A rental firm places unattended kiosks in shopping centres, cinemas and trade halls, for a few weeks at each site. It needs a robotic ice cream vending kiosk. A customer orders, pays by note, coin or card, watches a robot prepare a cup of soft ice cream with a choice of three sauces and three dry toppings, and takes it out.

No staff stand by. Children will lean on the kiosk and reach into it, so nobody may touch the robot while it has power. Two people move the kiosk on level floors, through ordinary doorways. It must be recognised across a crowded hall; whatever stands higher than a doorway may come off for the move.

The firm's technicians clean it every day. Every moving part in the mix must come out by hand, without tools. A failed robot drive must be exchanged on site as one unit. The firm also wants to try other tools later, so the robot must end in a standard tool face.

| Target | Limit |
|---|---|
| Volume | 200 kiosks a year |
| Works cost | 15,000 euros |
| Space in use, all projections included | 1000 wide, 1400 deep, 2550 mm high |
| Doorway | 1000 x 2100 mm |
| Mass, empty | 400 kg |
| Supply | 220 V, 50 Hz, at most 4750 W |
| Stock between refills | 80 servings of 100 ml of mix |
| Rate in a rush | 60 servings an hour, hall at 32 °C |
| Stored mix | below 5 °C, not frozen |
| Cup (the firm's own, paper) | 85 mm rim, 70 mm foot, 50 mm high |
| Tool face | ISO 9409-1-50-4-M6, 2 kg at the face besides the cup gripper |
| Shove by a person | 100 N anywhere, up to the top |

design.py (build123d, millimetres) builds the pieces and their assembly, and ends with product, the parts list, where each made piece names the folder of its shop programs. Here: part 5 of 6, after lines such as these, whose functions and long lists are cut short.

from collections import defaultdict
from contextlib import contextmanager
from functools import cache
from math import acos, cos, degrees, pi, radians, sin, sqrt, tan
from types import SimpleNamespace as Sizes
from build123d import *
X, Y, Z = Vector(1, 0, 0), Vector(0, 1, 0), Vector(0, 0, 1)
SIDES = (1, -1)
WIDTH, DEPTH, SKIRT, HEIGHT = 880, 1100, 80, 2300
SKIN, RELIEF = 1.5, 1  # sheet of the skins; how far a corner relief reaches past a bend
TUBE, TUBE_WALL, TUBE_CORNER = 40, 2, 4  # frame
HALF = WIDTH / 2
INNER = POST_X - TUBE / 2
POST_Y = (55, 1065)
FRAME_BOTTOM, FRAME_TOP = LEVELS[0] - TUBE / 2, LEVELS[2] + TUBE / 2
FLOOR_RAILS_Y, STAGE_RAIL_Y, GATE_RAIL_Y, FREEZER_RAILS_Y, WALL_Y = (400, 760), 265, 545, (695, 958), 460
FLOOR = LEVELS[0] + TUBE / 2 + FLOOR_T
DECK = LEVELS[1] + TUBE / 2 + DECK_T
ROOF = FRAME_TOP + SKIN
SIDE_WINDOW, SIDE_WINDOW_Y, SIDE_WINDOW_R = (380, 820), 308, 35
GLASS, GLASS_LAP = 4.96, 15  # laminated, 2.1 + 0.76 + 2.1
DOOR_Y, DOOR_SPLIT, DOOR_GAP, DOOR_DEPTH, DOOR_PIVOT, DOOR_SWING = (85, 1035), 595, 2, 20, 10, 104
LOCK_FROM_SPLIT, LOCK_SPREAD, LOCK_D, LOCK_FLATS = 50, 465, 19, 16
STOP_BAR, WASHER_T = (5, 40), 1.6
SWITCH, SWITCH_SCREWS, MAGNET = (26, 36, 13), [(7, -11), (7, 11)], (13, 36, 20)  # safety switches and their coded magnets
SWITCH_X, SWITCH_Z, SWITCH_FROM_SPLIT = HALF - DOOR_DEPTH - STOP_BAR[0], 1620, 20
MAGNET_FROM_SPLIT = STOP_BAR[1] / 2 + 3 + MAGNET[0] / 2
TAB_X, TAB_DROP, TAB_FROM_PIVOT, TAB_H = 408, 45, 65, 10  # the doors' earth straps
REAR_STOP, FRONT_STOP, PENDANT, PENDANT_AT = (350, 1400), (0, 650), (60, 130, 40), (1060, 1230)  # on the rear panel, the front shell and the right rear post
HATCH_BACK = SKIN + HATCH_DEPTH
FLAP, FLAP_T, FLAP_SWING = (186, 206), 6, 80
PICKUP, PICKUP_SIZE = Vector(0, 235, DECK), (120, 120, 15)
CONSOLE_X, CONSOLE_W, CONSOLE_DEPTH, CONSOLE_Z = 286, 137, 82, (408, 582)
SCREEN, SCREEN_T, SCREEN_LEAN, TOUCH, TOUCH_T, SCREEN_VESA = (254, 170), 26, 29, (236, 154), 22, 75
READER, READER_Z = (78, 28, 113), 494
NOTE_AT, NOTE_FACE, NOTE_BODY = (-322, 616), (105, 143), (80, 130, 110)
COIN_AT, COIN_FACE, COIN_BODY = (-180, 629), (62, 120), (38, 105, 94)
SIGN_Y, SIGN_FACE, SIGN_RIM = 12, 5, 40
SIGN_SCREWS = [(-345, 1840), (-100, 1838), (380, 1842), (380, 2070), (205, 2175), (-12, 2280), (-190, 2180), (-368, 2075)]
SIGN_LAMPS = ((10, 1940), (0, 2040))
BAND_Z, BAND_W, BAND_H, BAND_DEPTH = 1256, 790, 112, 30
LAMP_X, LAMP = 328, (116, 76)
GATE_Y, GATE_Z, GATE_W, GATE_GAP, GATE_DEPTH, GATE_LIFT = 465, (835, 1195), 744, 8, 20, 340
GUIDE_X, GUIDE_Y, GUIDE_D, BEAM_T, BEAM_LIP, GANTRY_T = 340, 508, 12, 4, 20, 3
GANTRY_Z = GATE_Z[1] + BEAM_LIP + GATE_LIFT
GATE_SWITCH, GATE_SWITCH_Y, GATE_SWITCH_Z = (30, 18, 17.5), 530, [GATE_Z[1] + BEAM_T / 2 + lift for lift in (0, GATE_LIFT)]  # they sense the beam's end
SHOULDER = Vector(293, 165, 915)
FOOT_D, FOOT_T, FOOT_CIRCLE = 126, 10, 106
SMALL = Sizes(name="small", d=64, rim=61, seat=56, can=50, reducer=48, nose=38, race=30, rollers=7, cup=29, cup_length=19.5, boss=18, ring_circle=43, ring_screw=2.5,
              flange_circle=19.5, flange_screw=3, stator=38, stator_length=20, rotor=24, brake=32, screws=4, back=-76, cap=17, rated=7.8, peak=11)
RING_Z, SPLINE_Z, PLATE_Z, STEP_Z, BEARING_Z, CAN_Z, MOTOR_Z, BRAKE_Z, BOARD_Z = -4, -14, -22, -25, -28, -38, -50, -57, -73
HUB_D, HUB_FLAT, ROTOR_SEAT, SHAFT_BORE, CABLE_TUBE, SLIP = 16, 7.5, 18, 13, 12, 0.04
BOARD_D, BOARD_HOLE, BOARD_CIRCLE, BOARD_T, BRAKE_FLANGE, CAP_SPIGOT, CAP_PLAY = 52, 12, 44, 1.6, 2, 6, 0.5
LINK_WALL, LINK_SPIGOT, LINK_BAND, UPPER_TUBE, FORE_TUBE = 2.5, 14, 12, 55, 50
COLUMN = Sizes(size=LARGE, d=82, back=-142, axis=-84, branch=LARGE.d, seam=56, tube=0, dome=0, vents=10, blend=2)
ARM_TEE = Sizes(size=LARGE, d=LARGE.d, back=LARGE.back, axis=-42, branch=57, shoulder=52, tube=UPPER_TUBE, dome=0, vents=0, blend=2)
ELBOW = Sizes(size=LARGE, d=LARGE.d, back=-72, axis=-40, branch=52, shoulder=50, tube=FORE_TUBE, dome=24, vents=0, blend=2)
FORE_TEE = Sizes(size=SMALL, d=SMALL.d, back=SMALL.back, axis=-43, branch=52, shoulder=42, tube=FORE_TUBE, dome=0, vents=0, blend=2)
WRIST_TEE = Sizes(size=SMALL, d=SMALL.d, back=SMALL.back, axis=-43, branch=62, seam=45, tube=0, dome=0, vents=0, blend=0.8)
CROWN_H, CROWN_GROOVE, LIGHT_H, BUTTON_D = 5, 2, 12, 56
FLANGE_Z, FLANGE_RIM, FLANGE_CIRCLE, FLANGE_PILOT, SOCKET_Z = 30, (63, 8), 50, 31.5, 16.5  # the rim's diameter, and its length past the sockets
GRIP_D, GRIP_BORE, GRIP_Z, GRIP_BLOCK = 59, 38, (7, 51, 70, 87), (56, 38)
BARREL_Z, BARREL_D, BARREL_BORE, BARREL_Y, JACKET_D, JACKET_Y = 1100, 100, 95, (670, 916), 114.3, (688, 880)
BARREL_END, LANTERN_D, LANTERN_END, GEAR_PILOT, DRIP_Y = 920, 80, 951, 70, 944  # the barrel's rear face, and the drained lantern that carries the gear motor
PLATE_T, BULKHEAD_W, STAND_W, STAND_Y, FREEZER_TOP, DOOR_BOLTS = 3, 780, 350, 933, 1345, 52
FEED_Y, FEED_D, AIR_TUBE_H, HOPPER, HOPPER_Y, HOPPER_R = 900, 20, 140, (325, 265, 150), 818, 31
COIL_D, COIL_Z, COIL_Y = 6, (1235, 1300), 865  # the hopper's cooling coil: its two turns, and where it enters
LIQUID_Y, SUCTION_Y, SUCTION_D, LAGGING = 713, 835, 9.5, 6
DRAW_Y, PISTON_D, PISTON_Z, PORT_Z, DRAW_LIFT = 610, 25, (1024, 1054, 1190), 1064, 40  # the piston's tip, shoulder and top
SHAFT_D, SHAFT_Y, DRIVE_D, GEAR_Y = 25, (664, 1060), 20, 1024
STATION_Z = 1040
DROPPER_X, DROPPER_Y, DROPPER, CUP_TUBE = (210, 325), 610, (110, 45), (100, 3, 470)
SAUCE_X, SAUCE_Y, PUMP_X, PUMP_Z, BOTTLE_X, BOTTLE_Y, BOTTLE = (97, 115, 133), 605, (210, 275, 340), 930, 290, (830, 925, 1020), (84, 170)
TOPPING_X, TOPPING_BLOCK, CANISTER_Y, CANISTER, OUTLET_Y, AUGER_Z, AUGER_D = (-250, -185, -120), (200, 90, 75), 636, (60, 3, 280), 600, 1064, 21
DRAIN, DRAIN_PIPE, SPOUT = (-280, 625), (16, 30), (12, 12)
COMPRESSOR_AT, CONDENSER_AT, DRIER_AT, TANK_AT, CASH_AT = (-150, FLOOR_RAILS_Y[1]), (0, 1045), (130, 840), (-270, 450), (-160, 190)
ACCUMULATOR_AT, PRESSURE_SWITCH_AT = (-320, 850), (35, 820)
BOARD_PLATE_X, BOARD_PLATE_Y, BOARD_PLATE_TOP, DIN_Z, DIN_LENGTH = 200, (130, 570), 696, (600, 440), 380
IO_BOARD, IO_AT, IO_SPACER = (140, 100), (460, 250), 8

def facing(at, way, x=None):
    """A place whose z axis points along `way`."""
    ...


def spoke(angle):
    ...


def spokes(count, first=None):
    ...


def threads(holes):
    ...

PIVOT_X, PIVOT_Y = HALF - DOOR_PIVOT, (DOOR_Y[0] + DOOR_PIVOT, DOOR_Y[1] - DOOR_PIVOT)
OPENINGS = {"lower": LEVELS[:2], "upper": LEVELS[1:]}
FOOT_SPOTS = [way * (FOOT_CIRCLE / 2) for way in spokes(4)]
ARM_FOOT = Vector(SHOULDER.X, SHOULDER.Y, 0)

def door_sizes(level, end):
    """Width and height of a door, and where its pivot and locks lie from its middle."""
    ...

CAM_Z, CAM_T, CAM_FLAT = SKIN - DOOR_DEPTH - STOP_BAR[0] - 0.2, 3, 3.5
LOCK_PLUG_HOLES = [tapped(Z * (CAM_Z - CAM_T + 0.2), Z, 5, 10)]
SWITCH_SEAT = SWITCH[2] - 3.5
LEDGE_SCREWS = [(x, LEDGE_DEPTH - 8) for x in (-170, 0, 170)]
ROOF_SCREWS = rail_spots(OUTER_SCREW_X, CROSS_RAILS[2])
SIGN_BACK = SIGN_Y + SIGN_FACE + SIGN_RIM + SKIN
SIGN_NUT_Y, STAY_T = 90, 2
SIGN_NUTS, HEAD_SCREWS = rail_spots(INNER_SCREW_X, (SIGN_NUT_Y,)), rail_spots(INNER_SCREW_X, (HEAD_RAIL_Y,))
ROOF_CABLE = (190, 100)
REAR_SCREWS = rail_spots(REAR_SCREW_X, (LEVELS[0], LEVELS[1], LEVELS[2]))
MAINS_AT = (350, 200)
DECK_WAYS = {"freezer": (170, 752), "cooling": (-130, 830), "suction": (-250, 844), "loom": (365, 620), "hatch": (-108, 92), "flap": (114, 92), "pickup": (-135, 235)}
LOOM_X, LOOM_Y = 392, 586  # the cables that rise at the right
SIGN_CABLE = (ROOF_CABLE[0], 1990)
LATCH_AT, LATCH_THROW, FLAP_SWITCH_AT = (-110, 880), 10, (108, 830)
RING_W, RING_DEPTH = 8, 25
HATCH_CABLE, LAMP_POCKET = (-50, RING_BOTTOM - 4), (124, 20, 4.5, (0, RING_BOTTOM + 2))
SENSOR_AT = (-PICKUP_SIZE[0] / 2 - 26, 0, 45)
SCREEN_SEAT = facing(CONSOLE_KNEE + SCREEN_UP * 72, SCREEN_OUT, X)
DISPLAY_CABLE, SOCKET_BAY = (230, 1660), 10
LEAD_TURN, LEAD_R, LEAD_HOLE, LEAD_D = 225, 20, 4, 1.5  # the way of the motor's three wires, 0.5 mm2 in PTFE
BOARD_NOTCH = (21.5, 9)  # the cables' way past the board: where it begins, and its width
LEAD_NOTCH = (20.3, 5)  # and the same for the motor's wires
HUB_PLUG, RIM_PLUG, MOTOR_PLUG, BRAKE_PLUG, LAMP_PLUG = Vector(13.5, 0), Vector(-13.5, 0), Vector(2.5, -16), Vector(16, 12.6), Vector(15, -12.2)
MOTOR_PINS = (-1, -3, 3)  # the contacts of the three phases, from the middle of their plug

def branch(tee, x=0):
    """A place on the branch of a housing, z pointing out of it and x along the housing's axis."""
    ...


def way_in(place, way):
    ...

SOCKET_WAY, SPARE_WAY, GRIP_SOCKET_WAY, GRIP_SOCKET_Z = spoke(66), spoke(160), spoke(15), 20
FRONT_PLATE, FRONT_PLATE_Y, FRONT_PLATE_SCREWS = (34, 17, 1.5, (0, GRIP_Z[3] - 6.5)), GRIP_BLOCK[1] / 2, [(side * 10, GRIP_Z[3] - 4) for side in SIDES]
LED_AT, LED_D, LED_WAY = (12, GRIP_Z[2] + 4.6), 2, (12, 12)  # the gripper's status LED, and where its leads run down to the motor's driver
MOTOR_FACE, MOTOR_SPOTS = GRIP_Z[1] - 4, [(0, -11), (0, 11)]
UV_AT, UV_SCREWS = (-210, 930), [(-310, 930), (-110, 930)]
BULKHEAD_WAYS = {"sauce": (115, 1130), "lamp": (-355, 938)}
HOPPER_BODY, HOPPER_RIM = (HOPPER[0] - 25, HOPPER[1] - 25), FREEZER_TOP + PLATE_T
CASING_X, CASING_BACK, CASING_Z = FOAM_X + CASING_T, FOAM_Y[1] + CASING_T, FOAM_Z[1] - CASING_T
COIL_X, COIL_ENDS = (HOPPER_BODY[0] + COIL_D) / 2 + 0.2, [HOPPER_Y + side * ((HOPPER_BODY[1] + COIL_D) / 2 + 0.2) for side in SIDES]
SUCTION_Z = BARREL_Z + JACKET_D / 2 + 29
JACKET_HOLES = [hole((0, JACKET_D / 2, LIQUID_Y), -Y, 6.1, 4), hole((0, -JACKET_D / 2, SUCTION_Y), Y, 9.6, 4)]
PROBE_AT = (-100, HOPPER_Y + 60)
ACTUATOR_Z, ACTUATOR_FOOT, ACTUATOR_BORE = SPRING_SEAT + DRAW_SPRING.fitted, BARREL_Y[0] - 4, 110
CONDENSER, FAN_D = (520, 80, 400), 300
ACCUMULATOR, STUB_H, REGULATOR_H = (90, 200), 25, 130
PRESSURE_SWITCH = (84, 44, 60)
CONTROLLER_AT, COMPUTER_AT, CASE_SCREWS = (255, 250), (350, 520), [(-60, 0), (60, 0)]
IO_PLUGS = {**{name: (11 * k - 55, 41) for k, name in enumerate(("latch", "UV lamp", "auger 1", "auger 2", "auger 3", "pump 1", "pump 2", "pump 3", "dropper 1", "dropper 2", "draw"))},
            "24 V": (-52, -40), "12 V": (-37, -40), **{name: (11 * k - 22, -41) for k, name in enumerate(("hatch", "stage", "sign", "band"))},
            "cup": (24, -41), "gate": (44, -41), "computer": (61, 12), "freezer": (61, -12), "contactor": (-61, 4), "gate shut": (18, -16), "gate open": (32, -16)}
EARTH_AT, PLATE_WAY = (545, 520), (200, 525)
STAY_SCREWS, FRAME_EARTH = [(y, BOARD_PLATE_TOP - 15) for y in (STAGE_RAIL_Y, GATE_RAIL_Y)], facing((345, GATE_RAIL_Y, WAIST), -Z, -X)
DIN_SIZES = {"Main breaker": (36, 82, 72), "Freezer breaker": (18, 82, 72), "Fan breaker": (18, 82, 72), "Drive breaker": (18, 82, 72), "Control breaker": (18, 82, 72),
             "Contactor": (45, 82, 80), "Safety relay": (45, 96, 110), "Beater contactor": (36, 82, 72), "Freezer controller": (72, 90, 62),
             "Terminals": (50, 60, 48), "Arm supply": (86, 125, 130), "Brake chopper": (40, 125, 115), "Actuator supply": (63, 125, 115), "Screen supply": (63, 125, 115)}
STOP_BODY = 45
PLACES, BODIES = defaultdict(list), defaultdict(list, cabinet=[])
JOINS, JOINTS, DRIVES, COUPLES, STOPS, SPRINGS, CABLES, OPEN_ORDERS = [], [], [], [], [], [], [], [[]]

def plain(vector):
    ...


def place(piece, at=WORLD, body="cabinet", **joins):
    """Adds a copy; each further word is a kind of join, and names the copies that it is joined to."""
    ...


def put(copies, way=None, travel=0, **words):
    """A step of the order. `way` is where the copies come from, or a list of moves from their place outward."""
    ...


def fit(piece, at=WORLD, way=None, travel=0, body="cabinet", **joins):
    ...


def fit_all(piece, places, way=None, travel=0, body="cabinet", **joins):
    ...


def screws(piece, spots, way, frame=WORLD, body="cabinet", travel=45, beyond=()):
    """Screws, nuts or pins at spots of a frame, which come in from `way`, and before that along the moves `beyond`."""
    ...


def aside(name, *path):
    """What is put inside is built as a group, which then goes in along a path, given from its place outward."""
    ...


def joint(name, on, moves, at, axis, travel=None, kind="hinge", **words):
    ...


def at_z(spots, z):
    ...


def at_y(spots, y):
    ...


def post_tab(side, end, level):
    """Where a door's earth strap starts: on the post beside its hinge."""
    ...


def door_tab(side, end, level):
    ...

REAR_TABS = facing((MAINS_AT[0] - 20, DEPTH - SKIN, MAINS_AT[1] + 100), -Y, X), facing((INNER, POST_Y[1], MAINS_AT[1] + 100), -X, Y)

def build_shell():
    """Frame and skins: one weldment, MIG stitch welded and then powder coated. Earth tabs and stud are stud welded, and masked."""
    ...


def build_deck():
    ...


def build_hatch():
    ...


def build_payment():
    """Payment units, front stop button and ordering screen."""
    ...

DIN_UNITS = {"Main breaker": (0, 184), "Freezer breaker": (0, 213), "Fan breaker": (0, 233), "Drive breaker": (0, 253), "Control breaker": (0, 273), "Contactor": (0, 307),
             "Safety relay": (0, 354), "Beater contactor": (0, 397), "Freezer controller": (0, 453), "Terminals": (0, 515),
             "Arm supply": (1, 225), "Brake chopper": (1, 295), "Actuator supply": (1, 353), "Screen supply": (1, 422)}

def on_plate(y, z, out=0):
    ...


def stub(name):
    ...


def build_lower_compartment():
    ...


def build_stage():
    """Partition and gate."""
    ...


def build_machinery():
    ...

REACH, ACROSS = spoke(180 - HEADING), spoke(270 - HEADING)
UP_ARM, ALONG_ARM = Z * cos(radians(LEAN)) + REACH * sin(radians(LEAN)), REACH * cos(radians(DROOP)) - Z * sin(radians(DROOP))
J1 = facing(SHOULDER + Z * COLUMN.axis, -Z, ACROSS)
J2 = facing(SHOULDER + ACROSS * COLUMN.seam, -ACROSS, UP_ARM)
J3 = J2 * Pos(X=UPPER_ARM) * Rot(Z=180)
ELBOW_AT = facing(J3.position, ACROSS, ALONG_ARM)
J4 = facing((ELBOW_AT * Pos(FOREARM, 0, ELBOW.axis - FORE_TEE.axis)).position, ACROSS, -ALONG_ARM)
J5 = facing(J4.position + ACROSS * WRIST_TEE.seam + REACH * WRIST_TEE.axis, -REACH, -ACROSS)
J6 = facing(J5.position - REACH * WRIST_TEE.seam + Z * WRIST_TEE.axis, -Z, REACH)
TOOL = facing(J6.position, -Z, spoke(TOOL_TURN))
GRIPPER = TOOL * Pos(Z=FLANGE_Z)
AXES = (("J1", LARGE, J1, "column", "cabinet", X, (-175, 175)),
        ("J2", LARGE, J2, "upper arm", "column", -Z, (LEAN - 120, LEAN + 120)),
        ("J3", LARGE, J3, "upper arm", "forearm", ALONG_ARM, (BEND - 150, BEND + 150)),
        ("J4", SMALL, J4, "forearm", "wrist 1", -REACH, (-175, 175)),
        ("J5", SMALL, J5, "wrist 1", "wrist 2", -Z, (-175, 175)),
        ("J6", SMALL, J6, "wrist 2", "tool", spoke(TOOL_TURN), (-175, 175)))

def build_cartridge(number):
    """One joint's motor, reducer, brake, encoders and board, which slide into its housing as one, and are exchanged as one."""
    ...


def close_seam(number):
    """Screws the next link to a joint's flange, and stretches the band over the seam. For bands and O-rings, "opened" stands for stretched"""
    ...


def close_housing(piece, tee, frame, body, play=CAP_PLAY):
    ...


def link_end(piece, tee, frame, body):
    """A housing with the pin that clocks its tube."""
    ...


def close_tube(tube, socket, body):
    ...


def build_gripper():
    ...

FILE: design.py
def build_arm():
    """Every screw of arm and gripper is set with thread locker."""
    with aside("arm", Z * 20, Y * 70, Z * 1100):
        fit("Arm base", Pos(J1.position))
        with aside("column", Z * 30):
            fit("Column", J1, body="column")
            build_cartridge(0)
            close_housing("Column crown", COLUMN, J1, "column", SLIP)
            crown = J1 * Pos(Z=COLUMN.back - CROWN_H) * Rot(X=180)
            fit("Status lamp", crown, Z, 20, "column", glue="Column crown-1")
            light = fit("Column light", crown, Z, 20, "column", glue="Column crown-1")
            fit("Teach button", crown * Pos(Z=LIGHT_H - 3), Z, 20, "column", glue=light)
        close_seam(0)
        with aside("upper arm", ACROSS * 30):
            link_end("Arm housing", ARM_TEE, J2, "upper arm")
            fit("Upper arm tube", J2 * branch(ARM_TEE, ARM_TEE.shoulder), UP_ARM, 25, "upper arm")
            with aside("J3 housing", UP_ARM * 25):
                link_end("Arm housing", ARM_TEE, J3, "upper arm")
            for number, frame in ((1, J2), (2, J3)):
                close_tube(UPPER_TUBE, frame * branch(ARM_TEE, ARM_TEE.shoulder), "upper arm")
                build_cartridge(number)
                close_housing("Large cap", ARM_TEE, frame, "upper arm")
        close_seam(1)
        with aside("forearm", -ACROSS * 30):
            link_end("Elbow", ELBOW, ELBOW_AT, "forearm")
            fit("Forearm tube", ELBOW_AT * branch(ELBOW, ELBOW.shoulder), ALONG_ARM, 25, "forearm")
            with aside("J4 housing", ALONG_ARM * 25):
                link_end("Forearm housing", FORE_TEE, J4, "forearm")
            for frame, tee in ((ELBOW_AT, ELBOW), (J4, FORE_TEE)):
                close_tube(FORE_TUBE, frame * branch(tee, tee.shoulder), "forearm")
            build_cartridge(3)
            close_housing("Small cap", FORE_TEE, J4, "forearm")
        close_seam(2)
        for number, frame, link, way in ((4, J5, "wrist 1", ACROSS), (5, J6, "wrist 2", -REACH)):
            with aside(link, way * 14, *([ACROSS * 90] if number == 5 else [])):
                fit("Wrist housing", frame, body=link)
                build_cartridge(number)
                close_housing("Small cap", WRIST_TEE, frame, link)
            close_seam(number - 1)
        head = fit("Tool head", TOOL, -Z, 20, "tool")
        close_seam(5)
        fit("Tool plug", TOOL * facing(SOCKET_WAY * (SMALL.d / 2) + Z * SOCKET_Z, SOCKET_WAY, SOCKET_WAY.cross(Z)), way_in(TOOL, SOCKET_WAY), 30, "tool", glue=head)
        fit("Blanking plug", TOOL * facing(SPARE_WAY * (SMALL.d / 2) + Z * SOCKET_Z, SPARE_WAY), way_in(TOOL, SPARE_WAY), 15, "tool", glue=head)
        build_gripper()
    for spot, clear in zip(FOOT_SPOTS, (Y * 20, Y * 100, -X * 150, X * 20)):
        screws("Cap screw M8x20", [ARM_FOOT + spot + Z * (DECK + FOOT_T)], Z, travel=25, beyond=[clear, Z * 1100])


def door_switch(side, end):
    toward = Y * (1 - 2 * end)
    return facing(Vector(side * SWITCH_X, DOOR_SPLIT, SWITCH_Z) - toward * SWITCH_FROM_SPLIT, -X * side, toward)


def build_doors():
    """The upper doors, which open on arm and dispensers, have safety switches; the pivots are set with thread locker."""
    for side, hand in zip(SIDES, ("right", "left")):
        inside = [-X * side * 120, Y * 1100]
        for end in (0, 1):
            fit("Safety switch", door_switch(side, end), inside)
            screws("Cap screw M4x14", at_z(SWITCH_SCREWS, SWITCH_SEAT), Z, door_switch(side, end), travel=20, beyond=inside)
        for level, (low, high) in OPENINGS.items():
            for end, where in enumerate(("front", "rear")):
                door, name, middle = door_sizes(level, end), f"{hand} {level} {where} door", (low + high) / 2 - DOOR_GAP + WASHER_T
                frame, pivot = facing((side * HALF, door.y, middle), Z * side, Y), Vector(side * PIVOT_X, PIVOT_Y[end], 0)
                fit("Nylon washer M6", Pos(pivot + Z * (low + TUBE / 2)), X * side, 30)
                with aside(name, X * side * 40):
                    leaf = fit(f"{level.title()} {where} door", frame, body=name)
                    fit("Earth tab", door_tab(side, end, level), -X * side, 30, name, weld=leaf)
                    if level == "upper":
                        magnet = facing((side * (HALF - SKIN), DOOR_SPLIT - door.toward * MAGNET_FROM_SPLIT, SWITCH_Z), -X * side, Y)
                        fit("Switch magnet", magnet, -X * side, 30, name, glue=leaf)
                    if (level, where) == ("upper", "front"):
                        sill = facing((side * HALF, SIDE_WINDOW_Y, middle - SIDE_WINDOW[1] / 2 - GLASS_LAP), Z, Y * side)
                        fit("Pane ledge", sill, -X * side, 30, name, weld=leaf)
                        fit("Side pane", frame * Pos(X=SIDE_WINDOW_Y - door.y), -X * side, 30, name, glue=leaf)
                        fit("Glazing bar", sill, -X * side, 30, name)
                        screws("Tapping screw 4.2x13", at_z(LEDGE_SCREWS, SKIN), Z, sill, name)
                screws("Pivot screw", [pivot + Z * (low + TUBE / 2)], Z, travel=15, beyond=inside)
                screws("Pivot screw", [pivot + Z * (high - TUBE / 2)], -Z, travel=15, beyond=inside)
                locks = []
                for k, (x, z) in enumerate(door.locks, 1):
                    lock, seat = f"{name} lock {k}", frame * facing((x, SKIN, z), -Y, X * door.toward)
                    pair = put([place("Lock barrel", seat, name), place("Lock plug", seat, lock)], X * side, 40)
                    fit("Lock ring", seat * Rot(X=180), inside, body=name)
                    fit("Lock cam", seat, inside, body=lock)
                    screws("Button screw M5x8", [Z * (CAM_Z - CAM_T)], -Z, seat, lock, 15, inside)
                    joint(lock, name, lock, seat.position, X * side, (0, 90), holds_by=pair)
                    locks.append(lock)
                joint(name, "cabinet", name, pivot + Z * middle, -Z * side * door.toward, (0, DOOR_SWING), after=dict.fromkeys(locks, 90), holds_by="hand")


def build_closures():
    fit("Service pendant", facing((INNER, *PENDANT_AT), -X, -Y), [-X * 10, Y * 100], magnet="Post-2")
    with aside("rear panel", Y * 30):
        panel = fit("Rear panel", Pos(Y=DEPTH))
        fit("Earth tab", REAR_TABS[0], -Y, 20, weld=panel)
        inlet = facing((MAINS_AT[0], DEPTH, MAINS_AT[1]), Y)
        fit("Mains gland", inlet, Y, 20)
        fit("Gland nut", inlet * Pos(Z=-SKIN) * Rot(X=180), -Y, 20)
        fit("Stop button", facing(at_y([REAR_STOP], DEPTH)[0], Y), Y, 60)
        screws("Stop button nut", at_y([REAR_STOP], DEPTH - SKIN), -Y, travel=60)
    screws("Tapping screw 4.2x13", at_y(REAR_SCREWS, DEPTH), Y)
    with aside("roof", Z * 20):
        roof = fit("Roof", Pos(Z=FRAME_TOP))
        fit_all("Clinch nut M5", [facing(spot, -Z) for spot in at_z(SIGN_NUTS, FRAME_TOP)], -Z, 10, press=roof)
        fit("Sign plug", Pos(*ROOF_CABLE, ROOF), Z, 10, glue=roof)
    screws("Tapping screw 4.2x13", at_z(ROOF_SCREWS, ROOF), Z)
    with aside("sign", Z * 20):
        back = fit("Sign back", Pos(Y=SIGN_BACK))
        fit_all("Sign stay", [Pos(x, SIGN_BACK, ROOF) for x, _ in SIGN_NUTS], Y, 20, weld=back)
        fit("Grommet 14", facing(at_y([SIGN_CABLE], SIGN_BACK)[0], Y), Y, 10)
        rim = fit("Sign rim", Pos(Y=SIGN_Y + SIGN_FACE), -Y, 20)
        screws("Tapping screw 4.2x19", at_y(SIGN_SCREWS, SIGN_BACK), Y)
        fit_all("Sign lamp", [facing((x, SIGN_BACK - SKIN, z), -Y, X) for x, z in SIGN_LAMPS], -Y, 50, glue=back)
        fit("Sign face", Pos(Y=SIGN_Y), -Y, 20, glue=rim)
    screws("Button screw M5x8", at_z(SIGN_NUTS, ROOF + STAY_T), Z)
    screws("Tapping screw 4.2x13", at_z(HEAD_SCREWS, ROOF + STAY_T), Z)


def build():
    build_shell()
    build_doors()
    build_payment()
    build_lower_compartment()
    build_deck()
    build_hatch()
    build_stage()
    build_machinery()
    build_arm()
    build_closures()


# Cables, hoses and pipes

LEAD, WHITE_LEAD, EARTH_LEAD, HOSE, PIPE, LAGGED = "black rubber", "white plastic", "#9ac81e plastic", "clear", "copper", "#303030 foam"


def cable(d, finish, *corners, bend=0):
    """Straight runs that bend at three diameters. A corner is a point, (body, point), or (axis, value) for a run along one axis.

    The ties and clips that hold the runs to frame and walls are left off
    """
    bodies, points = [], []
    for corner in corners:
        body, point = corner if isinstance(corner, tuple) and isinstance(corner[0], str) else ("cabinet", corner)
        bodies.append(body)
        points.append(points[-1] + point[0] * (point[1] - points[-1].dot(point[0])) if len(tuple(point)) == 2 else Vector(point))
    ways = [(b - a).normalized() for a, b in zip(points, points[1:])]
    through = [[bodies[0], points[0], ways[0]]]
    for body, point, before, after in zip(bodies[1:], points[1:], ways, ways[1:]):
        half = radians(before.get_angle(after)) / 2
        leg = (bend or 3.05 * d) * tan(half)
        middle = [[body, point + (after - before).normalized() * (bend / cos(half) - bend), (before + after).normalized()]] if bend else []
        through += [[body, point - before * leg, before], *middle, [body, point + after * leg, after]] if leg > 0.01 else [[body, point, before]]
    through.append([bodies[-1], points[-1], ways[-1]])
    CABLES.append({"d": d, "finish": finish, "through": [[body, [round(v, 2) for v in point], plain(way)] for body, point, way in through]})


def terminal(unit, end, along=0, out=30):
    """A terminal on the top (1) or bottom (-1) of a unit on the rails."""
    row, y = DIN_UNITS[unit][:2]
    return Vector(BOARD_PLATE_X + out, y + along, DIN_Z[row] + end * DIN_SIZES[unit][1] / 2)


def link(d, start, z, end, finish=LEAD):
    cable(d, finish, start, (Z, z), (end.X, end.Y, z), end)


def io_plug(name):
    """The last corners of a cable to the I/O board, which comes from the rear."""
    x, y = IO_PLUGS[name]
    plug = on_plate(IO_AT[0] + x, IO_AT[1] + y, IO_SPACER + BOARD_T).position
    lane = plug.X + 24 + (70 - x) / 2
    return [(X, lane), (Z, plug.Z), (Y, plug.Y), plug]


def loom(k):
    return LOOM_X, LOOM_Y + 8 * k


def down_loom(k, z):
    """From its place at the right side through the deck's sleeve."""
    x, y = DECK_WAYS["loom"]
    return [(Z, 900), (x + 6 * (-1) ** k, y + 3.4 * (k - 5), 810), (Z, z)]


def under_roof(end, y, z, loop=580):
    """The last corners of a lead to a top terminal: it rises from a drip loop behind the plate."""
    return [(Z, loop), (end.X, y, loop), (Z, z), (Y, end.Y), end]


def wire_panel():
    top, between, below = 672, 528, 350
    cable(12, LEAD, (MAINS_AT[0], DEPTH + 88, 6), (Z, MAINS_AT[1]), (Y, 700), (Z, 480), (BOARD_PLATE_X + 20, 660, 540), (Z, top + 4), (Y, terminal("Terminals", 1, 12).Y), terminal("Terminals", 1, 12, 20))
    cable(4, EARTH_LEAD, terminal("Terminals", -1, 3, 3), (Z, EARTH_AT[1]), (Y, EARTH_AT[0] - 14))
    lug = (FRAME_EARTH * Pos(-14, 0, 3)).position
    cable(4, EARTH_LEAD, terminal("Terminals", -1, 18, 26), (Z, between + 10), (lug.X + 20, lug.Y, between + 10), (Z, lug.Z), lug)
    link(7, terminal("Terminals", 1, -14, 12), top - 4, terminal("Main breaker", 1, 0, 12))
    for k, unit in enumerate(("Freezer breaker", "Fan breaker", "Drive breaker", "Control breaker")):
        link(4.5, terminal("Main breaker", -1, -6, 44 - 7 * k), between + 16, terminal(unit, -1, 0, 44 - 7 * k))
    link(7, terminal("Freezer breaker", 1, 0, 21), top - 4, terminal("Freezer controller", 1, -30, 21))
    link(4.5, terminal("Fan breaker", 1, 0, 28), top - 4, terminal("Freezer controller", 1, -30, 28))
    link(7, terminal("Freezer controller", -1, -20, 12), between, terminal("Beater contactor", -1, -10, 12))
    link(5, terminal("Drive breaker", 1, -3, 46), top - 14, terminal("Arm supply", 1, 0, 100))
    cable(5, LEAD, terminal("Drive breaker", 1, 3, 36), (Z, top + 10), (X, BOARD_PLATE_X + 126), (Z, between + 8), (Y, terminal("Actuator supply", 1).Y), (X, BOARD_PLATE_X + 90), terminal("Actuator supply", 1, 0, 90))
    link(5, terminal("Control breaker", 1, 0, 42), top + 2, terminal("Screen supply", 1, 5, 100))
    link(3, terminal("Screen supply", 1, -20, 100), between, terminal("Safety relay", -1, 12, 100))
    link(3, terminal("Safety relay", 1, -12, 50), top - 12, terminal("Contactor", 1, 12, 50))
    link(3, terminal("Safety relay", 1, 12, 46), top - 12, terminal("Beater contactor", 1, -10, 46))
    link(3, terminal("Safety relay", -1, 0, 38), between + 10, terminal("Freezer controller", -1, -20, 38))
    link(6, terminal("Arm supply", 1, 25, 52), between, terminal("Contactor", -1, -16, 52))
    link(6, terminal("Contactor", -1, 2, 20), between, terminal("Brake chopper", 1, 14, 60))
    link(6, terminal("Brake chopper", -1, 0, 90), below, on_plate(250, CONTROLLER_AT[1] + 75, 30).position)
    link(4, terminal("Screen supply", -1, -20, 50), below, on_plate(320, CONTROLLER_AT[1] + 75, 45).position)
    cable(3, LEAD, terminal("Safety relay", -1, -12, 70), (Z, between - 12), (X, BOARD_PLATE_X + 140), (Z, 290), (Y, CONTROLLER_AT[0] + 115), (X, BOARD_PLATE_X + 50), (Y, CONTROLLER_AT[0] + 85))
    cable(6, LEAD, terminal("Contactor", -1, 17, 44), (Z, between + 2), (X, BOARD_PLATE_X + 150), (Z, io_plug("contactor")[-1].Z), *io_plug("contactor")[2:])
    cable(6, LEAD, terminal("Actuator supply", -1, 10, 100), (Z, io_plug("24 V")[-1].Z), *io_plug("24 V")[2:])
    plug = io_plug("12 V")[-1]
    cable(3, LEAD, terminal("Screen supply", -1, plug.Y - DIN_UNITS["Screen supply"][1], 110), (Z, plug.Z), plug)
    cable(3, LEAD, terminal("Freezer controller", -1, 20, 34), (Z, io_plug("freezer")[-1].Z), *io_plug("freezer")[2:])


def wire_computer():
    x, front, rear = BOARD_PLATE_X - 25, COMPUTER_AT[0] - 90, COMPUTER_AT[0] + 90
    screen = Pos(X=CONSOLE_X) * SCREEN_SEAT
    cable(4, LEAD, terminal("Screen supply", 1, 20, 18), (Z, PLATE_WAY[1]), (Y, PLATE_WAY[0]), (X, x), (Y, front))
    cable(5, LEAD, (x, front, 490), (Y, 220), (X, x - 35), (Y, 100), (X, x + 70), (Z, 290), (Y, CONTROLLER_AT[0] - 85))
    cable(5, LEAD, (x - 15, front, 565), (Y, 60), (X, CONSOLE_X), (Y, -21), (screen * Pos(Z=-30)).position, (screen * Pos(Z=SCREEN_T - TOUCH_T)).position)
    cable(4, LEAD, (x - 15, front, 554), (Y, 60), (X, CONSOLE_X), (Y, -45), (Z, READER_Z), (Y, -CONSOLE_DEPTH))
    for y, (at, body) in zip((280, 295), ((COIN_AT, COIN_BODY), (NOTE_AT, NOTE_BODY))):
        cable(4, LEAD, (x, y, COMPUTER_AT[1] + 65), (Z, at[1]), (X, at[0]), (Y, body[1]))
    cable(4, LEAD, (x, 330, COMPUTER_AT[1] - 65), (Z, 200), (X, CASH_AT[0]), (Y, CASH_AT[1] + 100))
    cable(3, LEAD, (x, rear, 480), (Y, 480), (X, x - 25), (Y, 590), *io_plug("computer"))
    cable(6, LEAD, (DISPLAY_CABLE[0], WALL_Y - SOCKET_BAY, DISPLAY_CABLE[1]), (Y, loom(0)[1]), (X, LOOM_X), *down_loom(0, 500), (X, x - 12), (Y, rear))


def wire_stage():
    """Lamps, gate and hatch."""
    lamp_x, lamp_top, side_x, under = INNER - 4, 1710, 408, 699
    cable(6, LEAD, (0, GUIDE_Y + 28.2, GANTRY_Z + 40), (Y, loom(1)[1]), (X, LOOM_X), *down_loom(1, 400), *io_plug("gate"))
    for k, name, z in zip((7, 9), ("gate shut", "gate open"), GATE_SWITCH_Z):
        cable(3, LEAD, (LOOM_X - 9, GATE_SWITCH_Y + GATE_SWITCH[0] / 2, z), (Y, loom(k)[1]), (*loom(k), z - 50), *down_loom(k, 450 + k), *io_plug(name))
    cable(3, LEAD, (SIGN_CABLE[0], SIGN_BACK - 7, SIGN_LAMPS[0][1] + 10), (SIGN_CABLE[0], 40, SIGN_CABLE[1]), (Y, ROOF_CABLE[1]), (Z, ROOF + 22))
    cable(3, LEAD, (*ROOF_CABLE, FRAME_TOP), (Z, 1768), (X, side_x), (Y, 560), (*loom(2), 1768), *down_loom(2, 390), *io_plug("sign"))
    cable(3, LEAD, (-100, SIGN_BACK - SKIN - 3, SIGN_LAMPS[0][1] + 10), (Z, SIGN_LAMPS[1][1] - 10))
    cable(3.5, WHITE_LEAD, (lamp_x, POST_Y[0], lamp_top), (Z, 1760), (Y, 90), (side_x, 130, 1760), (Y, 560), (*loom(3), 1760), *down_loom(3, 380), *io_plug("stage"))
    cable(3.5, WHITE_LEAD, (lamp_x, POST_Y[0] - 5, lamp_top), (Z, 1770), (X, -lamp_x), (Z, lamp_top))
    cable(3, LEAD, (380, WALL_Y - BAND_DEPTH + SKIN + 6, BAND_Z), (Y, 560), (*loom(4), BAND_Z), *down_loom(4, 370), *io_plug("band"))
    cable(3, LEAD, (LAMP_X - LAMP[0] / 2, WALL_Y - BAND_DEPTH + SKIN + 3, BAND_Z), (X, LAMP[0] / 2 - LAMP_X))
    x, y = DECK_WAYS["hatch"]
    for k, (name, *start) in enumerate((("latch", (LATCH_AT[0] - 6, HATCH_BACK + 10, LATCH_AT[1] - 9), (Z, DECK + 40), (x - 2, y, DECK + 40)),
                                        ("hatch", (HATCH_CABLE[0], SKIN + RING_DEPTH - 1, HATCH_CABLE[1]), (Y, y), (X, x + 2)),
                                        ("cup", PICKUP + Vector(SENSOR_AT) - X * 30, (X, DECK_WAYS["pickup"][0])))):
        cable(3, LEAD, *start, (Z, under - 20 - 6 * k), (Y, 690), *io_plug(name))
    x, y = DECK_WAYS["flap"]
    end = terminal("Safety relay", 1, -12, 106)
    cable(3, LEAD, (x, HATCH_BACK + 6, FLAP_SWITCH_AT[1] - SWITCH[1] / 2), (Z, DECK + 40), (Y, y), (Z, 620), (X, end.X), (Z, 666), (Y, end.Y), end)

def wire_doors():
    """The chain of safety switches, the stop buttons, the pendant, and the earth straps, which hang slack beside the hinges."""
    def pole(side, end, up):
        return (door_switch(side, end) * Pos(-6, 0, SWITCH[2] / 2)).position + Z * (up * SWITCH[1] / 2)

    low, high = SWITCH_Z - 45, SWITCH_Z + 45
    cable(3, LEAD, pole(1, 0, -1), (Z, low), (*loom(5), low), *down_loom(5, 620)[:-1], *under_roof(terminal("Safety relay", 1, 12, 106), 585, 666))
    end = terminal("Safety relay", 1, -12, 84)
    cable(4, LEAD, (FRONT_STOP[0], STOP_BODY, FRONT_STOP[1]), (Y, 100), (Z, 610), (X, end.X), (Z, 666), (Y, end.Y), end)
    (right, z), back, (way_x, way_y) = REAR_STOP, DEPTH - STOP_BODY, DECK_WAYS["freezer"]
    cable(4, LEAD, (right + 5, back, z), (Y, 990), (X, 385), (Z, 830), (Y, way_y + 6), (X, way_x - 10), *under_roof(terminal("Safety relay", 1, 12, 84), 600, 666, 595))
    cable(6, LEAD, (INNER - PENDANT[2] / 2, PENDANT_AT[0], PENDANT_AT[1] - PENDANT[1] / 2), (Z, 800), (Y, 1010), (Z, 1150), (Y, 960), (Z, 815), (365, way_y + 14, 815), (X, way_x),
          *under_roof(terminal("Safety relay", 1, 0, 72), 600, 670, 605))
    for side in SIDES:
        link(3, pole(side, 0, 1), high, pole(side, 1, 1))
    cable(3, LEAD, pole(1, 1, -1), (Z, low), (Y, DOOR_SPLIT + 90), (X, pole(-1, 1, -1).X), (Y, pole(-1, 1, -1).Y), pole(-1, 1, -1))
    for side, hand in zip(SIDES, ("right", "left")):
        for level in OPENINGS:
            for end, where in enumerate(("front", "rear")):
                start, finish = ((tab(side, end, level) * Pos(Z=TAB_H)).position for tab in (post_tab, door_tab))
                door, near = f"{hand} {level} {where} door", Vector(start.X, finish.Y, finish.Z)
                cable(3.5, EARTH_LEAD, start, (Y, start.Y + 15 - 30 * end), (Z, start.Z - 50), (Y, near.Y), (door, near), (door, finish))
    start, finish = ((tab * Pos(Z=TAB_H)).position for tab in REAR_TABS)
    cable(3.5, EARTH_LEAD, start, (Y, finish.Y), (Z, start.Z - 60), (X, finish.X - 20), (Z, finish.Z), finish)


def wire_machinery():
    back, (left_x, left_y), (right_x, right_y) = BARREL_Y[0] + PLATE_T, DECK_WAYS["cooling"], DECK_WAYS["freezer"]
    cable(4, LEAD, (21, loom(10)[1], ACTUATOR_Z + 100), (X, LOOM_X), *down_loom(10, 420), *io_plug("draw"))
    cable(3, LEAD, (DROPPER_X[1] + DROPPER[0] / 2, loom(6)[1], STATION_Z + 22), (X, LOOM_X), *down_loom(6, 430), *io_plug("dropper 2"))
    cable(3, LEAD, (DROPPER_X[0] + 50, DROPPER_Y + 35, STATION_Z + DROPPER[1]), (Z, 1110), (290, BARREL_Y[0] - 5, 1110), (X, 360), (*loom(8), 1110), *down_loom(8, 440), *io_plug("dropper 1"))
    cable(3, LEAD, (UV_AT[0] - 120, BARREL_Y[0] - 14, BULKHEAD_WAYS["lamp"][1]), (X, BULKHEAD_WAYS["lamp"][0]), (Y, 790), (Z, 790), (X, left_x - 60), (left_x - 18, left_y - 4, 790),
          (Z, 640), *io_plug("UV lamp"))
    for k in range(3):
        cable(3, LEAD, (TOPPING_X[k], back + 62, AUGER_Z), (Y, back + 90), (Z, 800 + 6 * k), (left_x - 10 + 7 * k, left_y - 14, 800 + 6 * k), (Z, 646 + 6 * k), *io_plug(f"auger {k + 1}"))
        cable(3, LEAD, (PUMP_X[k], back + 45, PUMP_Z - 21), (Z, 800 - 6 * k), (right_x - 7 + 7 * k, right_y - 14, 800 - 6 * k), (Z, 550 + 6 * k), *io_plug(f"pump {k + 1}"))
        way = Vector(BULKHEAD_WAYS["sauce"][0] + 6.5 * (k - 1), back + 74, BULKHEAD_WAYS["sauce"][1] + 3 - 6 * (k % 2))
        link(6, Vector(BOTTLE_X, BOTTLE_Y[k], DECK + 6), 1000 + 10 * k, Vector(PUMP_X[k] + 10, back + 74, PUMP_Z + 34), HOSE)
        cable(6, HOSE, (PUMP_X[k] - 10, back + 74, PUMP_Z + 34), (Z, 1060 + 10 * k), (X, way.X), way, (Y, BARREL_Y[0] - 25), (SAUCE_X[k], SAUCE_Y, way.Z), (Z, STATION_Z + 18))
    cable(8, LEAD, (155, GEAR_Y, 920), (X, right_x + 14), (Z, 860), (Y, right_y), *under_roof(terminal("Beater contactor", 1, 8, 36), 660, 684, 620))
    for k, (d, *start) in enumerate(((8, (COMPRESSOR_AT[0], COMPRESSOR_AT[1] - 125, FLOOR + 190)), (5, (0, CONDENSER_AT[1] - CONDENSER[1] / 2 - 70, FLOOR + CONDENSER[2] / 2), (Y, 870)),
                                     (4, (*PROBE_AT, HOPPER_RIM + 18), (Z, 1395), (X, -195), (Z, 1130), (left_x - 10, left_y + 14, 1060)))):
        cable(d, LEAD, *start, *under_roof(terminal("Freezer controller", 1, 10 * k, (38, 29, 5)[k]), 596 + 12 * k, (672, 676, 678)[k]))
    for k, start in enumerate(((*DRIER_AT, FLOOR + 240), (*PRESSURE_SWITCH_AT, FLOOR + PRESSURE_SWITCH[2]))):
        end = terminal("Freezer controller", -1, 8 * k, 22 + 6 * k)
        cable(4, LEAD, start, (Z, 535 - 240 * k), *[(end.X, 640, 295), (Z, 535)] * k, (end.X, 600, 535), (Y, end.Y), end)
    # The deck and the lantern behind the barrel's seal drain into the waste tank, by clear hoses in which a leak shows.
    cable(20, HOSE, (*DRAIN, DECK - DRAIN_PIPE[1]), (Z, 580), (TANK_AT[0] - 6, TANK_AT[1], 470), (Z, FLOOR + 220))
    cable(8, HOSE, (0, DRIP_Y, BARREL_Z - LANTERN_D / 2 - 18), (Z, 1000), (-STAND_W / 2 - 30, DRIP_Y, 960), (-STAND_W / 2 - 30, 880, 930), (left_x + 2, left_y + 14, 860), (Z, 620),
          (TANK_AT[0] + 11, TANK_AT[1], 500), (Z, FLOOR + 220))


def pipe_refrigerant():
    """Compressor, condenser, drier; a valve and a warm liquid line each to jacket and hopper coil; their lagged returns to the accumulator; and back.

    The regulator in the coil's return keeps the hopper above freezing. The orifice at each evaporator's inlet, inside the foam, isn't drawn
    """
    (left_x, left_y), lagged, jacket = DECK_WAYS["cooling"], SUCTION_D + 2 * LAGGING, [Vector(0, h.at.Z, BARREL_Z - h.at.Y) for h in JACKET_HOLES]
    shell, port = Vector(COMPRESSOR_AT[0] + 130, COMPRESSOR_AT[1], FLOOR + 200), Vector(CONDENSER[0] / 2 + 25, CONDENSER_AT[1] - 20, FLOOR)
    cable(8, PIPE, shell + Y * 30, (X, 30), (Y, 900), (Z, 560), (X, 320), (Y, port.Y), (Z, FLOOR + CONDENSER[2] - 60), (X, port.X))
    cable(6, PIPE, port + Z * 60, (X, 320), (Y, DRIER_AT[1]), (Z, FLOOR + 225), (X, DRIER_AT[0] + 30))
    cable(6, PIPE, (DRIER_AT[0] - 30, DRIER_AT[1], FLOOR + 225), (X, 65), (Z, 600), (left_x + 14, left_y - 2, 600), (Z, 900), (0, LIQUID_Y, 900), jacket[0])
    turn = [(Y, COIL_ENDS[0]), (X, COIL_X), (Y, COIL_ENDS[1])]
    cable(COIL_D, PIPE, (DRIER_AT[0], DRIER_AT[1] - 30, FLOOR + 225), (Y, 770), (Z, 615), (left_x - 2, left_y - 2, 615), (Z, 940), (-COIL_X, COIL_Y, 1020), (Z, COIL_Z[0]),
          *turn, (X, -COIL_X), (Y, HOPPER_Y - 68), (-COIL_X, HOPPER_Y + 32, COIL_Z[1]), *turn, (X, -CASING_X), bend=HOPPER_R + COIL_D / 2)
    cable(SUCTION_D, PIPE, jacket[1], (Z, SUCTION_Z), (X, -CASING_X))
    x, y = DECK_WAYS["suction"]
    regulator = stub("hopper") + Z * REGULATOR_H
    cable(COIL_D + 2 * LAGGING, LAGGED, (-CASING_X, COIL_ENDS[1], COIL_Z[1]), (X, x), (Y, y + 12), (Z, 690), (regulator.X, regulator.Y, 600), regulator)
    cable(lagged, LAGGED, (-CASING_X, SUCTION_Y, SUCTION_Z), (X, x), (Z, 620), stub("barrel") + Z * 150, stub("barrel"))
    cable(lagged, LAGGED, stub("outlet"), (Z, 470), (50, shell.Y - 30, 470), (Z, shell.Z), (X, shell.X))
    x, y = PRESSURE_SWITCH_AT
    cable(2.5, PIPE, (x - 25, y, FLOOR + PRESSURE_SWITCH[2]), (Z, 250), (Y, COMPRESSOR_AT[1]), (X, COMPRESSOR_AT[0] + 105))
    cable(2.5, PIPE, (x + 25, y, FLOOR + PRESSURE_SWITCH[2]), (Z, 250), (Y, DRIER_AT[1]), (X, DRIER_AT[0] - 35))


def in_joint(number, *points, driven=False):
    return [(AXES[number][4 if driven else 3], (AXES[number][2] * Pos(point)).position) for point in points]


BOARD_FACE, OVER_BOARD = BOARD_Z - BOARD_T, BOARD_Z - 9.5
BUS_D, WRIST_BUS_D = 4.5, 3.2  # a bus cable is drawn whole as far as its plug, not fanned out to the contacts


def through_joint(number):
    """From the output flange through the cable tube, where it twists, to the board."""
    return in_joint(number, Z * RING_Z * 2, driven=True) + in_joint(number, (-2.7, 0, BOARD_FACE - 5), HUB_PLUG + Vector(1.5, 0, BOARD_FACE - 3.6))


def from_board(number):
    return in_joint(number, RIM_PLUG + Vector(4, 5, BOARD_FACE - 2.6))


def past_board(number, tee):
    """From the board past its notch, and between motor and housing to the branch."""
    lane = (tee.size.can + tee.d - 7) / 4
    return from_board(number) + in_joint(number, (lane - 2, 1, OVER_BOARD + 1), (lane, 0, BRAKE_Z - 4), (lane, 0, tee.axis))


def wire_joint(number):
    """The motor's three wires and the brake's two, each to its plug."""
    size, out, across = AXES[number][1], spoke(LEAD_TURN), spoke(LEAD_TURN + 90)
    for k, (way, pin) in enumerate(zip(spokes(3, LEAD_TURN), MOTOR_PINS)):
        start, notch = out * LEAD_R + way * 0.9, out * (LEAD_NOTCH[0] + 2.5) + across * (1.55 * (0, 1, -1)[k])
        cable(LEAD_D, LEAD, *in_joint(number, start + Z * MOTOR_Z, start + Z * (BRAKE_Z - 3), notch + Z * (BOARD_Z + 5), notch + Z * (BOARD_FACE - 4.5),
                                      MOTOR_PLUG + Vector(-4, -pin, BOARD_FACE - 1.2)))
    for side in SIDES:
        lane = Vector(BOARD_NOTCH[0] + 1.6 + 0.6 * side, BOARD_NOTCH[1] / 2 - 0.8)
        start = lane.normalized() * (size.brake / 2) + Z * (BRAKE_Z - 4.5 + 0.6 * side)
        cable(1, LEAD, *in_joint(number, start, lane + Z * start.Z, lane + Z * (BOARD_FACE - 6.5), BRAKE_PLUG + Vector(0.6 * side, 0, BOARD_FACE - 4.5)))


def wire_arm():
    cable(BUS_D, LEAD, on_plate(CONTROLLER_AT[0] - 85, 230, 30).position, (Y, 115), (Z, 715), (SHOULDER.X, SHOULDER.Y, 715), *through_joint(0))
    cable(BUS_D, LEAD, *from_board(0), *in_joint(0, (22, 0, COLUMN.axis)), *through_joint(1))
    cable(BUS_D, LEAD, *past_board(1, ARM_TEE), *reversed(past_board(2, ARM_TEE)))
    cable(WRIST_BUS_D, LEAD, *reversed(through_joint(2)), ("forearm", (ELBOW_AT * Pos(Z=ELBOW.axis)).position), *reversed(past_board(3, FORE_TEE)))
    for number in (3, 4):
        cable(WRIST_BUS_D, LEAD, *reversed(through_joint(number)), *reversed(past_board(number + 1, WRIST_TEE)))

    def on_tool(frame, *points):
        return [("tool", (frame * Pos(point)).position) for point in points]

    cable(3, LEAD, *reversed(through_joint(5)), *on_tool(TOOL, Z * SOCKET_Z, SOCKET_WAY * (FLANGE_PILOT / 2) + Z * SOCKET_Z))
    elbow, tail = SOCKET_WAY * (SMALL.d / 2 + 9.5) + Z * SOCKET_Z, GRIP_SOCKET_WAY * (GRIP_D / 2 + 22) + Z * (FLANGE_Z + GRIP_SOCKET_Z)
    onward = SOCKET_WAY.cross(Z)
    cable(3.5, LEAD, *on_tool(TOOL, elbow + onward * 22, elbow + onward * 62, tail + GRIP_SOCKET_WAY * 27, tail))
    cable(3, LEAD, *on_tool(GRIPPER, *[GRIP_SOCKET_WAY * r + Z * GRIP_SOCKET_Z for r in (GRIP_BORE / 2, 15)]))
    for x in (LED_AT[0] - 0.3, LED_AT[0] + 0.3):
        cable(0.5, LEAD, *on_tool(GRIPPER, (x, FRONT_PLATE_Y + SKIN - 4, LED_AT[1]), (x, LED_WAY[1], LED_AT[1]), (x, LED_WAY[1], MOTOR_FACE - 15), (x - 1.4, LED_WAY[1] - 1.4, MOTOR_FACE - 20)))
    for number in range(6):
        wire_joint(number)
    crown = COLUMN.back - CROWN_H
    for y in (-0.6, 0.6):
        cable(1, LEAD, *in_joint(0, LAMP_PLUG + Vector(-1, y, BOARD_FACE), (8, y, crown + 12), (8, y, crown - LIGHT_H + 3)))
        cable(1, LEAD, *in_joint(0, LAMP_PLUG + Vector(1, y, BOARD_FACE), (10, y, crown + 12), (10, y, crown - 1.5), (15, y, crown - 1.5)))


def wire():
    wire_panel()
    wire_computer()
    wire_stage()
    wire_doors()
    wire_machinery()
    pipe_refrigerant()
    wire_arm()


def pose(*angles):
    return {axis[0]: angle for axis, angle in zip(AXES, angles)}


OVER_PICKUP, OPEN_GRIP = pose(-65.2, 5.7, -46.1, 130.4, -128.2, -37), 50
SHOW = [{"move": move, "seconds": seconds} for move, seconds in (
    ({"gate": GATE_LIFT, "fan": 720}, 0.5),
    (pose(-68.2, 22.9, -38.4, 105.5, -6.2, -37), 0.7),  # under the cup dropper, the fingers at the cup's size
    ({"cup ring 1": 90}, 0.2),
    (pose(-26.4, -6.6, -8.2, 104.8, 30.6, -37), 0.4),  # under the nozzle
    ({"draw": DRAW_LIFT, "beater": 360}, 0.3),
    ({"draw": 0, "beater": 720}, 0.3),
    (pose(-42.8, 9.2, -29.6, 110.4, 19.2, -37), 0.3),  # under the sauce
    ({"pump 2": 360}, 0.2),
    (pose(-18.4, -24, 25.4, 88.6, 13.6, -37), 0.5),  # under a topping
    ({"auger 2": 360}, 0.2),
    (OVER_PICKUP, 0.6),
    (pose(-65.2, -19.5, -49, 158.5, -128.2, -37), 0.3),  # on the pickup tray
    ({"grip": OPEN_GRIP}, 0.2),
    (OVER_PICKUP, 0.3),
    ({**pose(0, 0, 0, 0, 0, 0), "grip": 0}, 0.6),
    ({"J3": 40, "gate": 0}, 0.5),
    ({"latch": LATCH_THROW}, 0.1),  # once the gate's switch reports it shut
    ({"flap": FLAP_SWING}, 0.3),
    ({"flap": 0}, 0.3))]


# Materials and bought units

TUBE_STEEL, SHEET, GALVANISED, STAINLESS = "mild steel S235", "steel DC01", "galvanised steel DX51D", "stainless steel 304"
ALUMINIUM, CASTING, ACETAL = "aluminium 6061-T6", "aluminium A356", "acetal (POM)"
PINK, CREAM, WHITE, BLACK, RED = "#f9bcd9 paint", "#f8e6c8 paint", "white paint", "black paint", "#c8201e paint"
GREY, METAL_GREY = "#a4a0a8 plastic", "#9a9a9c paint"
CASTOR, LOCK, SPRING_HINGE = "swivel castor 54 mm with wheel and swivel brake, 150 kg", "quarter-turn lock 19 mm with detent", "spring hinge 100 mm with stop at 80 degrees"
SOLENOID = "stainless solenoid bolt with return spring, 24 V 4 W"
MONITOR, FAN = "27 inch monitor 12 V 35 W with white surround", "axial fan 300 mm with motor and guard, 220 V 90 W"
GATE_DRIVE = "NEMA 23 servo stepper 24 V 2.8 A with holding brake and its release lever, lead screw Tr10 x 8 and nut"
PUSH_ROD = "ball-screw linear actuator 24 V 30 W, 300 N, free-running without power, with end switches"
GEAR_MOTOR, AUGER_DRIVE = "worm gear motor 220 V 750 W, 10:1, hollow shaft 20 with keyway, output flange", "gear motor 24 V 6 W, 50 rpm"
PUMP, CUP_DROPPER = "peristaltic pump with gear motor 24 V 10 W", "cam-ring cup dropper 85 mm with gear motor 24 V 5 W"
GRIP_SERVO = "servo gear motor 48 V 8 W with CAN driver and encoder"
BRAKES = {"large": "spring-applied brake 48 V 4 W, 0.5 N m", "small": "spring-applied brake 48 V 2 W, 0.1 N m"}
MOTORS = {"large": "frameless motor 48 x 24, 48 V 170 W, 0.55 N m", "small": "frameless motor 38 x 20, 48 V 65 W, 0.2 N m"}
REDUCERS = {"large": "strain wave reducer unit size 17, high torque, 100:1, with sealed crossed roller bearing",
            "small": "strain wave reducer unit size 11, 100:1, with sealed crossed roller bearing"}


def made(material, finish, **words):
    return {"material": material, "finish": finish, **words}


def bought(name, grams, finish, holes=(), **words):
    return {"bought": name, "grams": grams, "finish": finish, **({"threads": threads(holes)} if holes else {}), **words}


def rustless(standard):
    """Screws and nuts are A2, but for the tapping screws and the class 12.9 screws inside the joints."""
    return {"bought": standard, "material": STAINLESS}


def thread(male, d, pitch, start, end):
    return {"male": male, "d": d, "pitch": pitch, "from": [0, 0, start], "to": [0, 0, end]}


def copies(piece, shape):
    return [at * shape for at in PLACES[piece]]


PIECES = {
    "Post": made(TUBE_STEEL, WHITE),
    "Side rail": made(TUBE_STEEL, WHITE),
    "Cross rail": made(TUBE_STEEL, WHITE),
    "Lower stop bar": made(TUBE_STEEL, WHITE),
    "Upper stop bar": made(TUBE_STEEL, WHITE),
    "Pedestal": made(TUBE_STEEL, WHITE),
    "Castor plate": made(TUBE_STEEL, BLACK),
    "Front shell": made(SHEET, PINK),
    "Rear corner": made(SHEET, PINK),
    "Skirt strip": made(SHEET, PINK),
    "Side strip": made(SHEET, PINK),
    "Upper front door": made(SHEET, CREAM),
    "Upper rear door": made(SHEET, CREAM),
    "Lower front door": made(SHEET, PINK),
    "Lower rear door": made(SHEET, PINK),
    "Pane ledge": made(SHEET, CREAM),
    "Glazing bar": made(SHEET, WHITE),
    "Roof": made(SHEET, CREAM),
    "Rear panel": made(SHEET, PINK),
    "Floor pan": made(GALVANISED, "zinc steel"),
    "Deck": made(STAINLESS, "stainless steel"),
    "Sign face": made("acrylic", "#f78fc0 opal plastic"),
    "Sign rim": made("MDF", BLACK),
    "Sign back": made(SHEET, BLACK),
    "Sign stay": made(SHEET, BLACK),
    "Hatch bezel": made("ABS", "white plastic"),
    "Hatch light": made("acrylic", "#7feef0 plastic"),
    "Flap": made("PC", "clear"),
    "Pickup tray": made(STAINLESS, "stainless steel"),
    "Console": made(SHEET, WHITE),
    "Console back": made(TUBE_STEEL, WHITE),
    "Screen housing": made("ABS", "white plastic"),
    "Screen bezel": made("acrylic", "white plastic"),
    "Partition": made(SHEET, WHITE),
    "Light band": made(SHEET, WHITE),
    "Gate sill": made(SHEET, "#3c3c3e paint"),
    "Gate leaf": made(SHEET, WHITE),
    "Gate beam": made(SHEET, "zinc steel"),
    "Gate gantry": made(SHEET, "zinc steel"),
    "Electrical plate": made(GALVANISED, "zinc steel"),
    "Plate stay": made(GALVANISED, "zinc steel"),
    "IO board": made("FR4", "green plastic"),
    "Arm base": made(CASTING, WHITE),
    "Column": made(CASTING, WHITE),
    "Arm housing": made(CASTING, WHITE),
    "Elbow": made(CASTING, WHITE),
    "Forearm housing": made(CASTING, WHITE),
    "Wrist housing": made(CASTING, WHITE),
    "Upper arm tube": made(ALUMINIUM, WHITE),
    "Forearm tube": made(ALUMINIUM, WHITE),
    "Column crown": made(ALUMINIUM, WHITE),
    "Column light": made("acrylic", "#7df5d2 plastic"),
    "Upper arm band": made("silicone", GREY),
    "Forearm band": made("silicone", GREY),
    "Large motor housing": made(ALUMINIUM, "aluminium"),
    "Small motor housing": made(ALUMINIUM, "aluminium"),
    "Large bearing plate": made(ALUMINIUM, "aluminium"),
    "Small bearing plate": made(ALUMINIUM, "aluminium"),
    "Large output flange": made(ALUMINIUM, "aluminium"),
    "Small output flange": made(ALUMINIUM, "aluminium"),
    "Large cap": made("ABS", "white plastic"),
    "Small cap": made("ABS", "white plastic"),
    "Large band": made("silicone", GREY),
    "Small band": made("silicone", GREY),
    "Tool band": made("silicone", "white plastic", folder="small_band"),
    "Rotor shaft": made("alloy steel 42CrMo4", "steel"),
    "Cable tube": made(ALUMINIUM, "aluminium"),
    "Wrist cable tube": made(ALUMINIUM, "aluminium"),
    "Joint board": made("FR4", "green plastic"),
    "Tool head": made(ALUMINIUM, WHITE),
    "Gripper coupling": made(ALUMINIUM, WHITE),
    "Gripper body": made(ALUMINIUM, "aluminium"),
    "Gripper head": made(ALUMINIUM, "aluminium"),
    "Gripper cover": made(STAINLESS, "stainless steel"),
    "Gripper plate": made(STAINLESS, "stainless steel"),
    "Pinion": made("stainless steel 303", "stainless steel"),
    "Rack": made("brass C360", "brass"),
    "Jaw": made(ALUMINIUM, RED),
    "Finger": made(ALUMINIUM, RED),
    "Bulkhead": made(STAINLESS, "stainless steel"),
    "Freezer stand": made(STAINLESS, "stainless steel"),
    "Freezer top": made(STAINLESS, "stainless steel"),
    "Barrel cover": made(STAINLESS, "stainless steel"),
    "Hopper casing": made(STAINLESS, "stainless steel"),
    "Barrel": made(STAINLESS, "stainless steel"),
    "Jacket": made(STAINLESS, "stainless steel"),
    "Jacket ring": made(STAINLESS, "stainless steel"),
    "Barrel end": made(STAINLESS, "stainless steel"),
    "Feed pipe": made(STAINLESS, "stainless steel"),
    "Air tube": made(ACETAL, "white plastic"),
    "Beater shaft": made(STAINLESS, "stainless steel"),
    "Beater spider": made(STAINLESS, "stainless steel"),
    "Beater helix": made(STAINLESS, "stainless steel"),
    "Pusher": made(ACETAL, "white plastic"),
    "Scraper": made(ACETAL, "white plastic"),
    "Scraper spring": made("stainless spring steel 301", "stainless steel", flexible=True),
    "Discharge door": made(ACETAL, "black plastic"),
    "Piston": made(STAINLESS, "stainless steel"),
    "Draw fork": made(STAINLESS, "stainless steel"),
    "Draw spring": made(STAINLESS, "stainless steel"),
    "Spring seat": made(STAINLESS, "stainless steel"),
    "Nozzle": made(ACETAL, "red plastic"),
    "Cup shelf": made(STAINLESS, "stainless steel"),
    "Cup tube": made("acrylic", "clear"),
    "Topping block": made(ACETAL, "white plastic"),
    "Canister": made("acrylic", "clear"),
    "Canister lid": made(ACETAL, "white plastic"),
    "Auger": made(ACETAL, "white plastic"),
    "Bottle rack": made(STAINLESS, "stainless steel"),
    "Drip tray": made(STAINLESS, "stainless steel"),
    "Tray end": made(STAINLESS, "stainless steel"),
    "Tray spout": made(STAINLESS, "stainless steel"),
    "Drain pipe": made(STAINLESS, "stainless steel"),
    "Front pane": bought("flat laminated windscreen glass 2.1 + 2.1 mm, front", 7800, "clear", material="glass"),
    "Side pane": bought("flat laminated windscreen glass 2.1 + 2.1 mm, side", 3900, "clear", material="glass"),
    "Castor top": bought(CASTOR, 190, "black paint"),
    "Castor fork": bought(CASTOR, 155, "black paint"),
    "Castor wheel": bought(CASTOR, 130, "black plastic"),
    "Pivot screw": bought("shoulder screw 6 x 4, M5", 4, "steel", threads=[thread(True, 5, 0.8, 0, -7)]),
    "Rivet nut M5": bought("countersunk rivet nut M5", 2, "zinc steel", threads=[thread(False, 5, 0.8, 0, -12)]),
    "Lock barrel": bought(LOCK, 45, "chrome", threads=[thread(True, LOCK_D, 1, SKIN, CAM_Z + 0.3)]),
    "Lock plug": bought(LOCK, 15, "chrome", LOCK_PLUG_HOLES),
    "Lock cam": bought("cam 43 mm for a quarter-turn lock", 18, "zinc steel"),
    "Lock ring": bought("lock nut M19 x 1", 5, "chrome", threads=[thread(False, LOCK_D, 1, 0, 4)]),
    "Safety switch": bought("coded magnetic safety switch 24 V, two channels", 25, "red plastic"),
    "Switch magnet": bought("coded magnet for a safety switch", 20, "red plastic"),
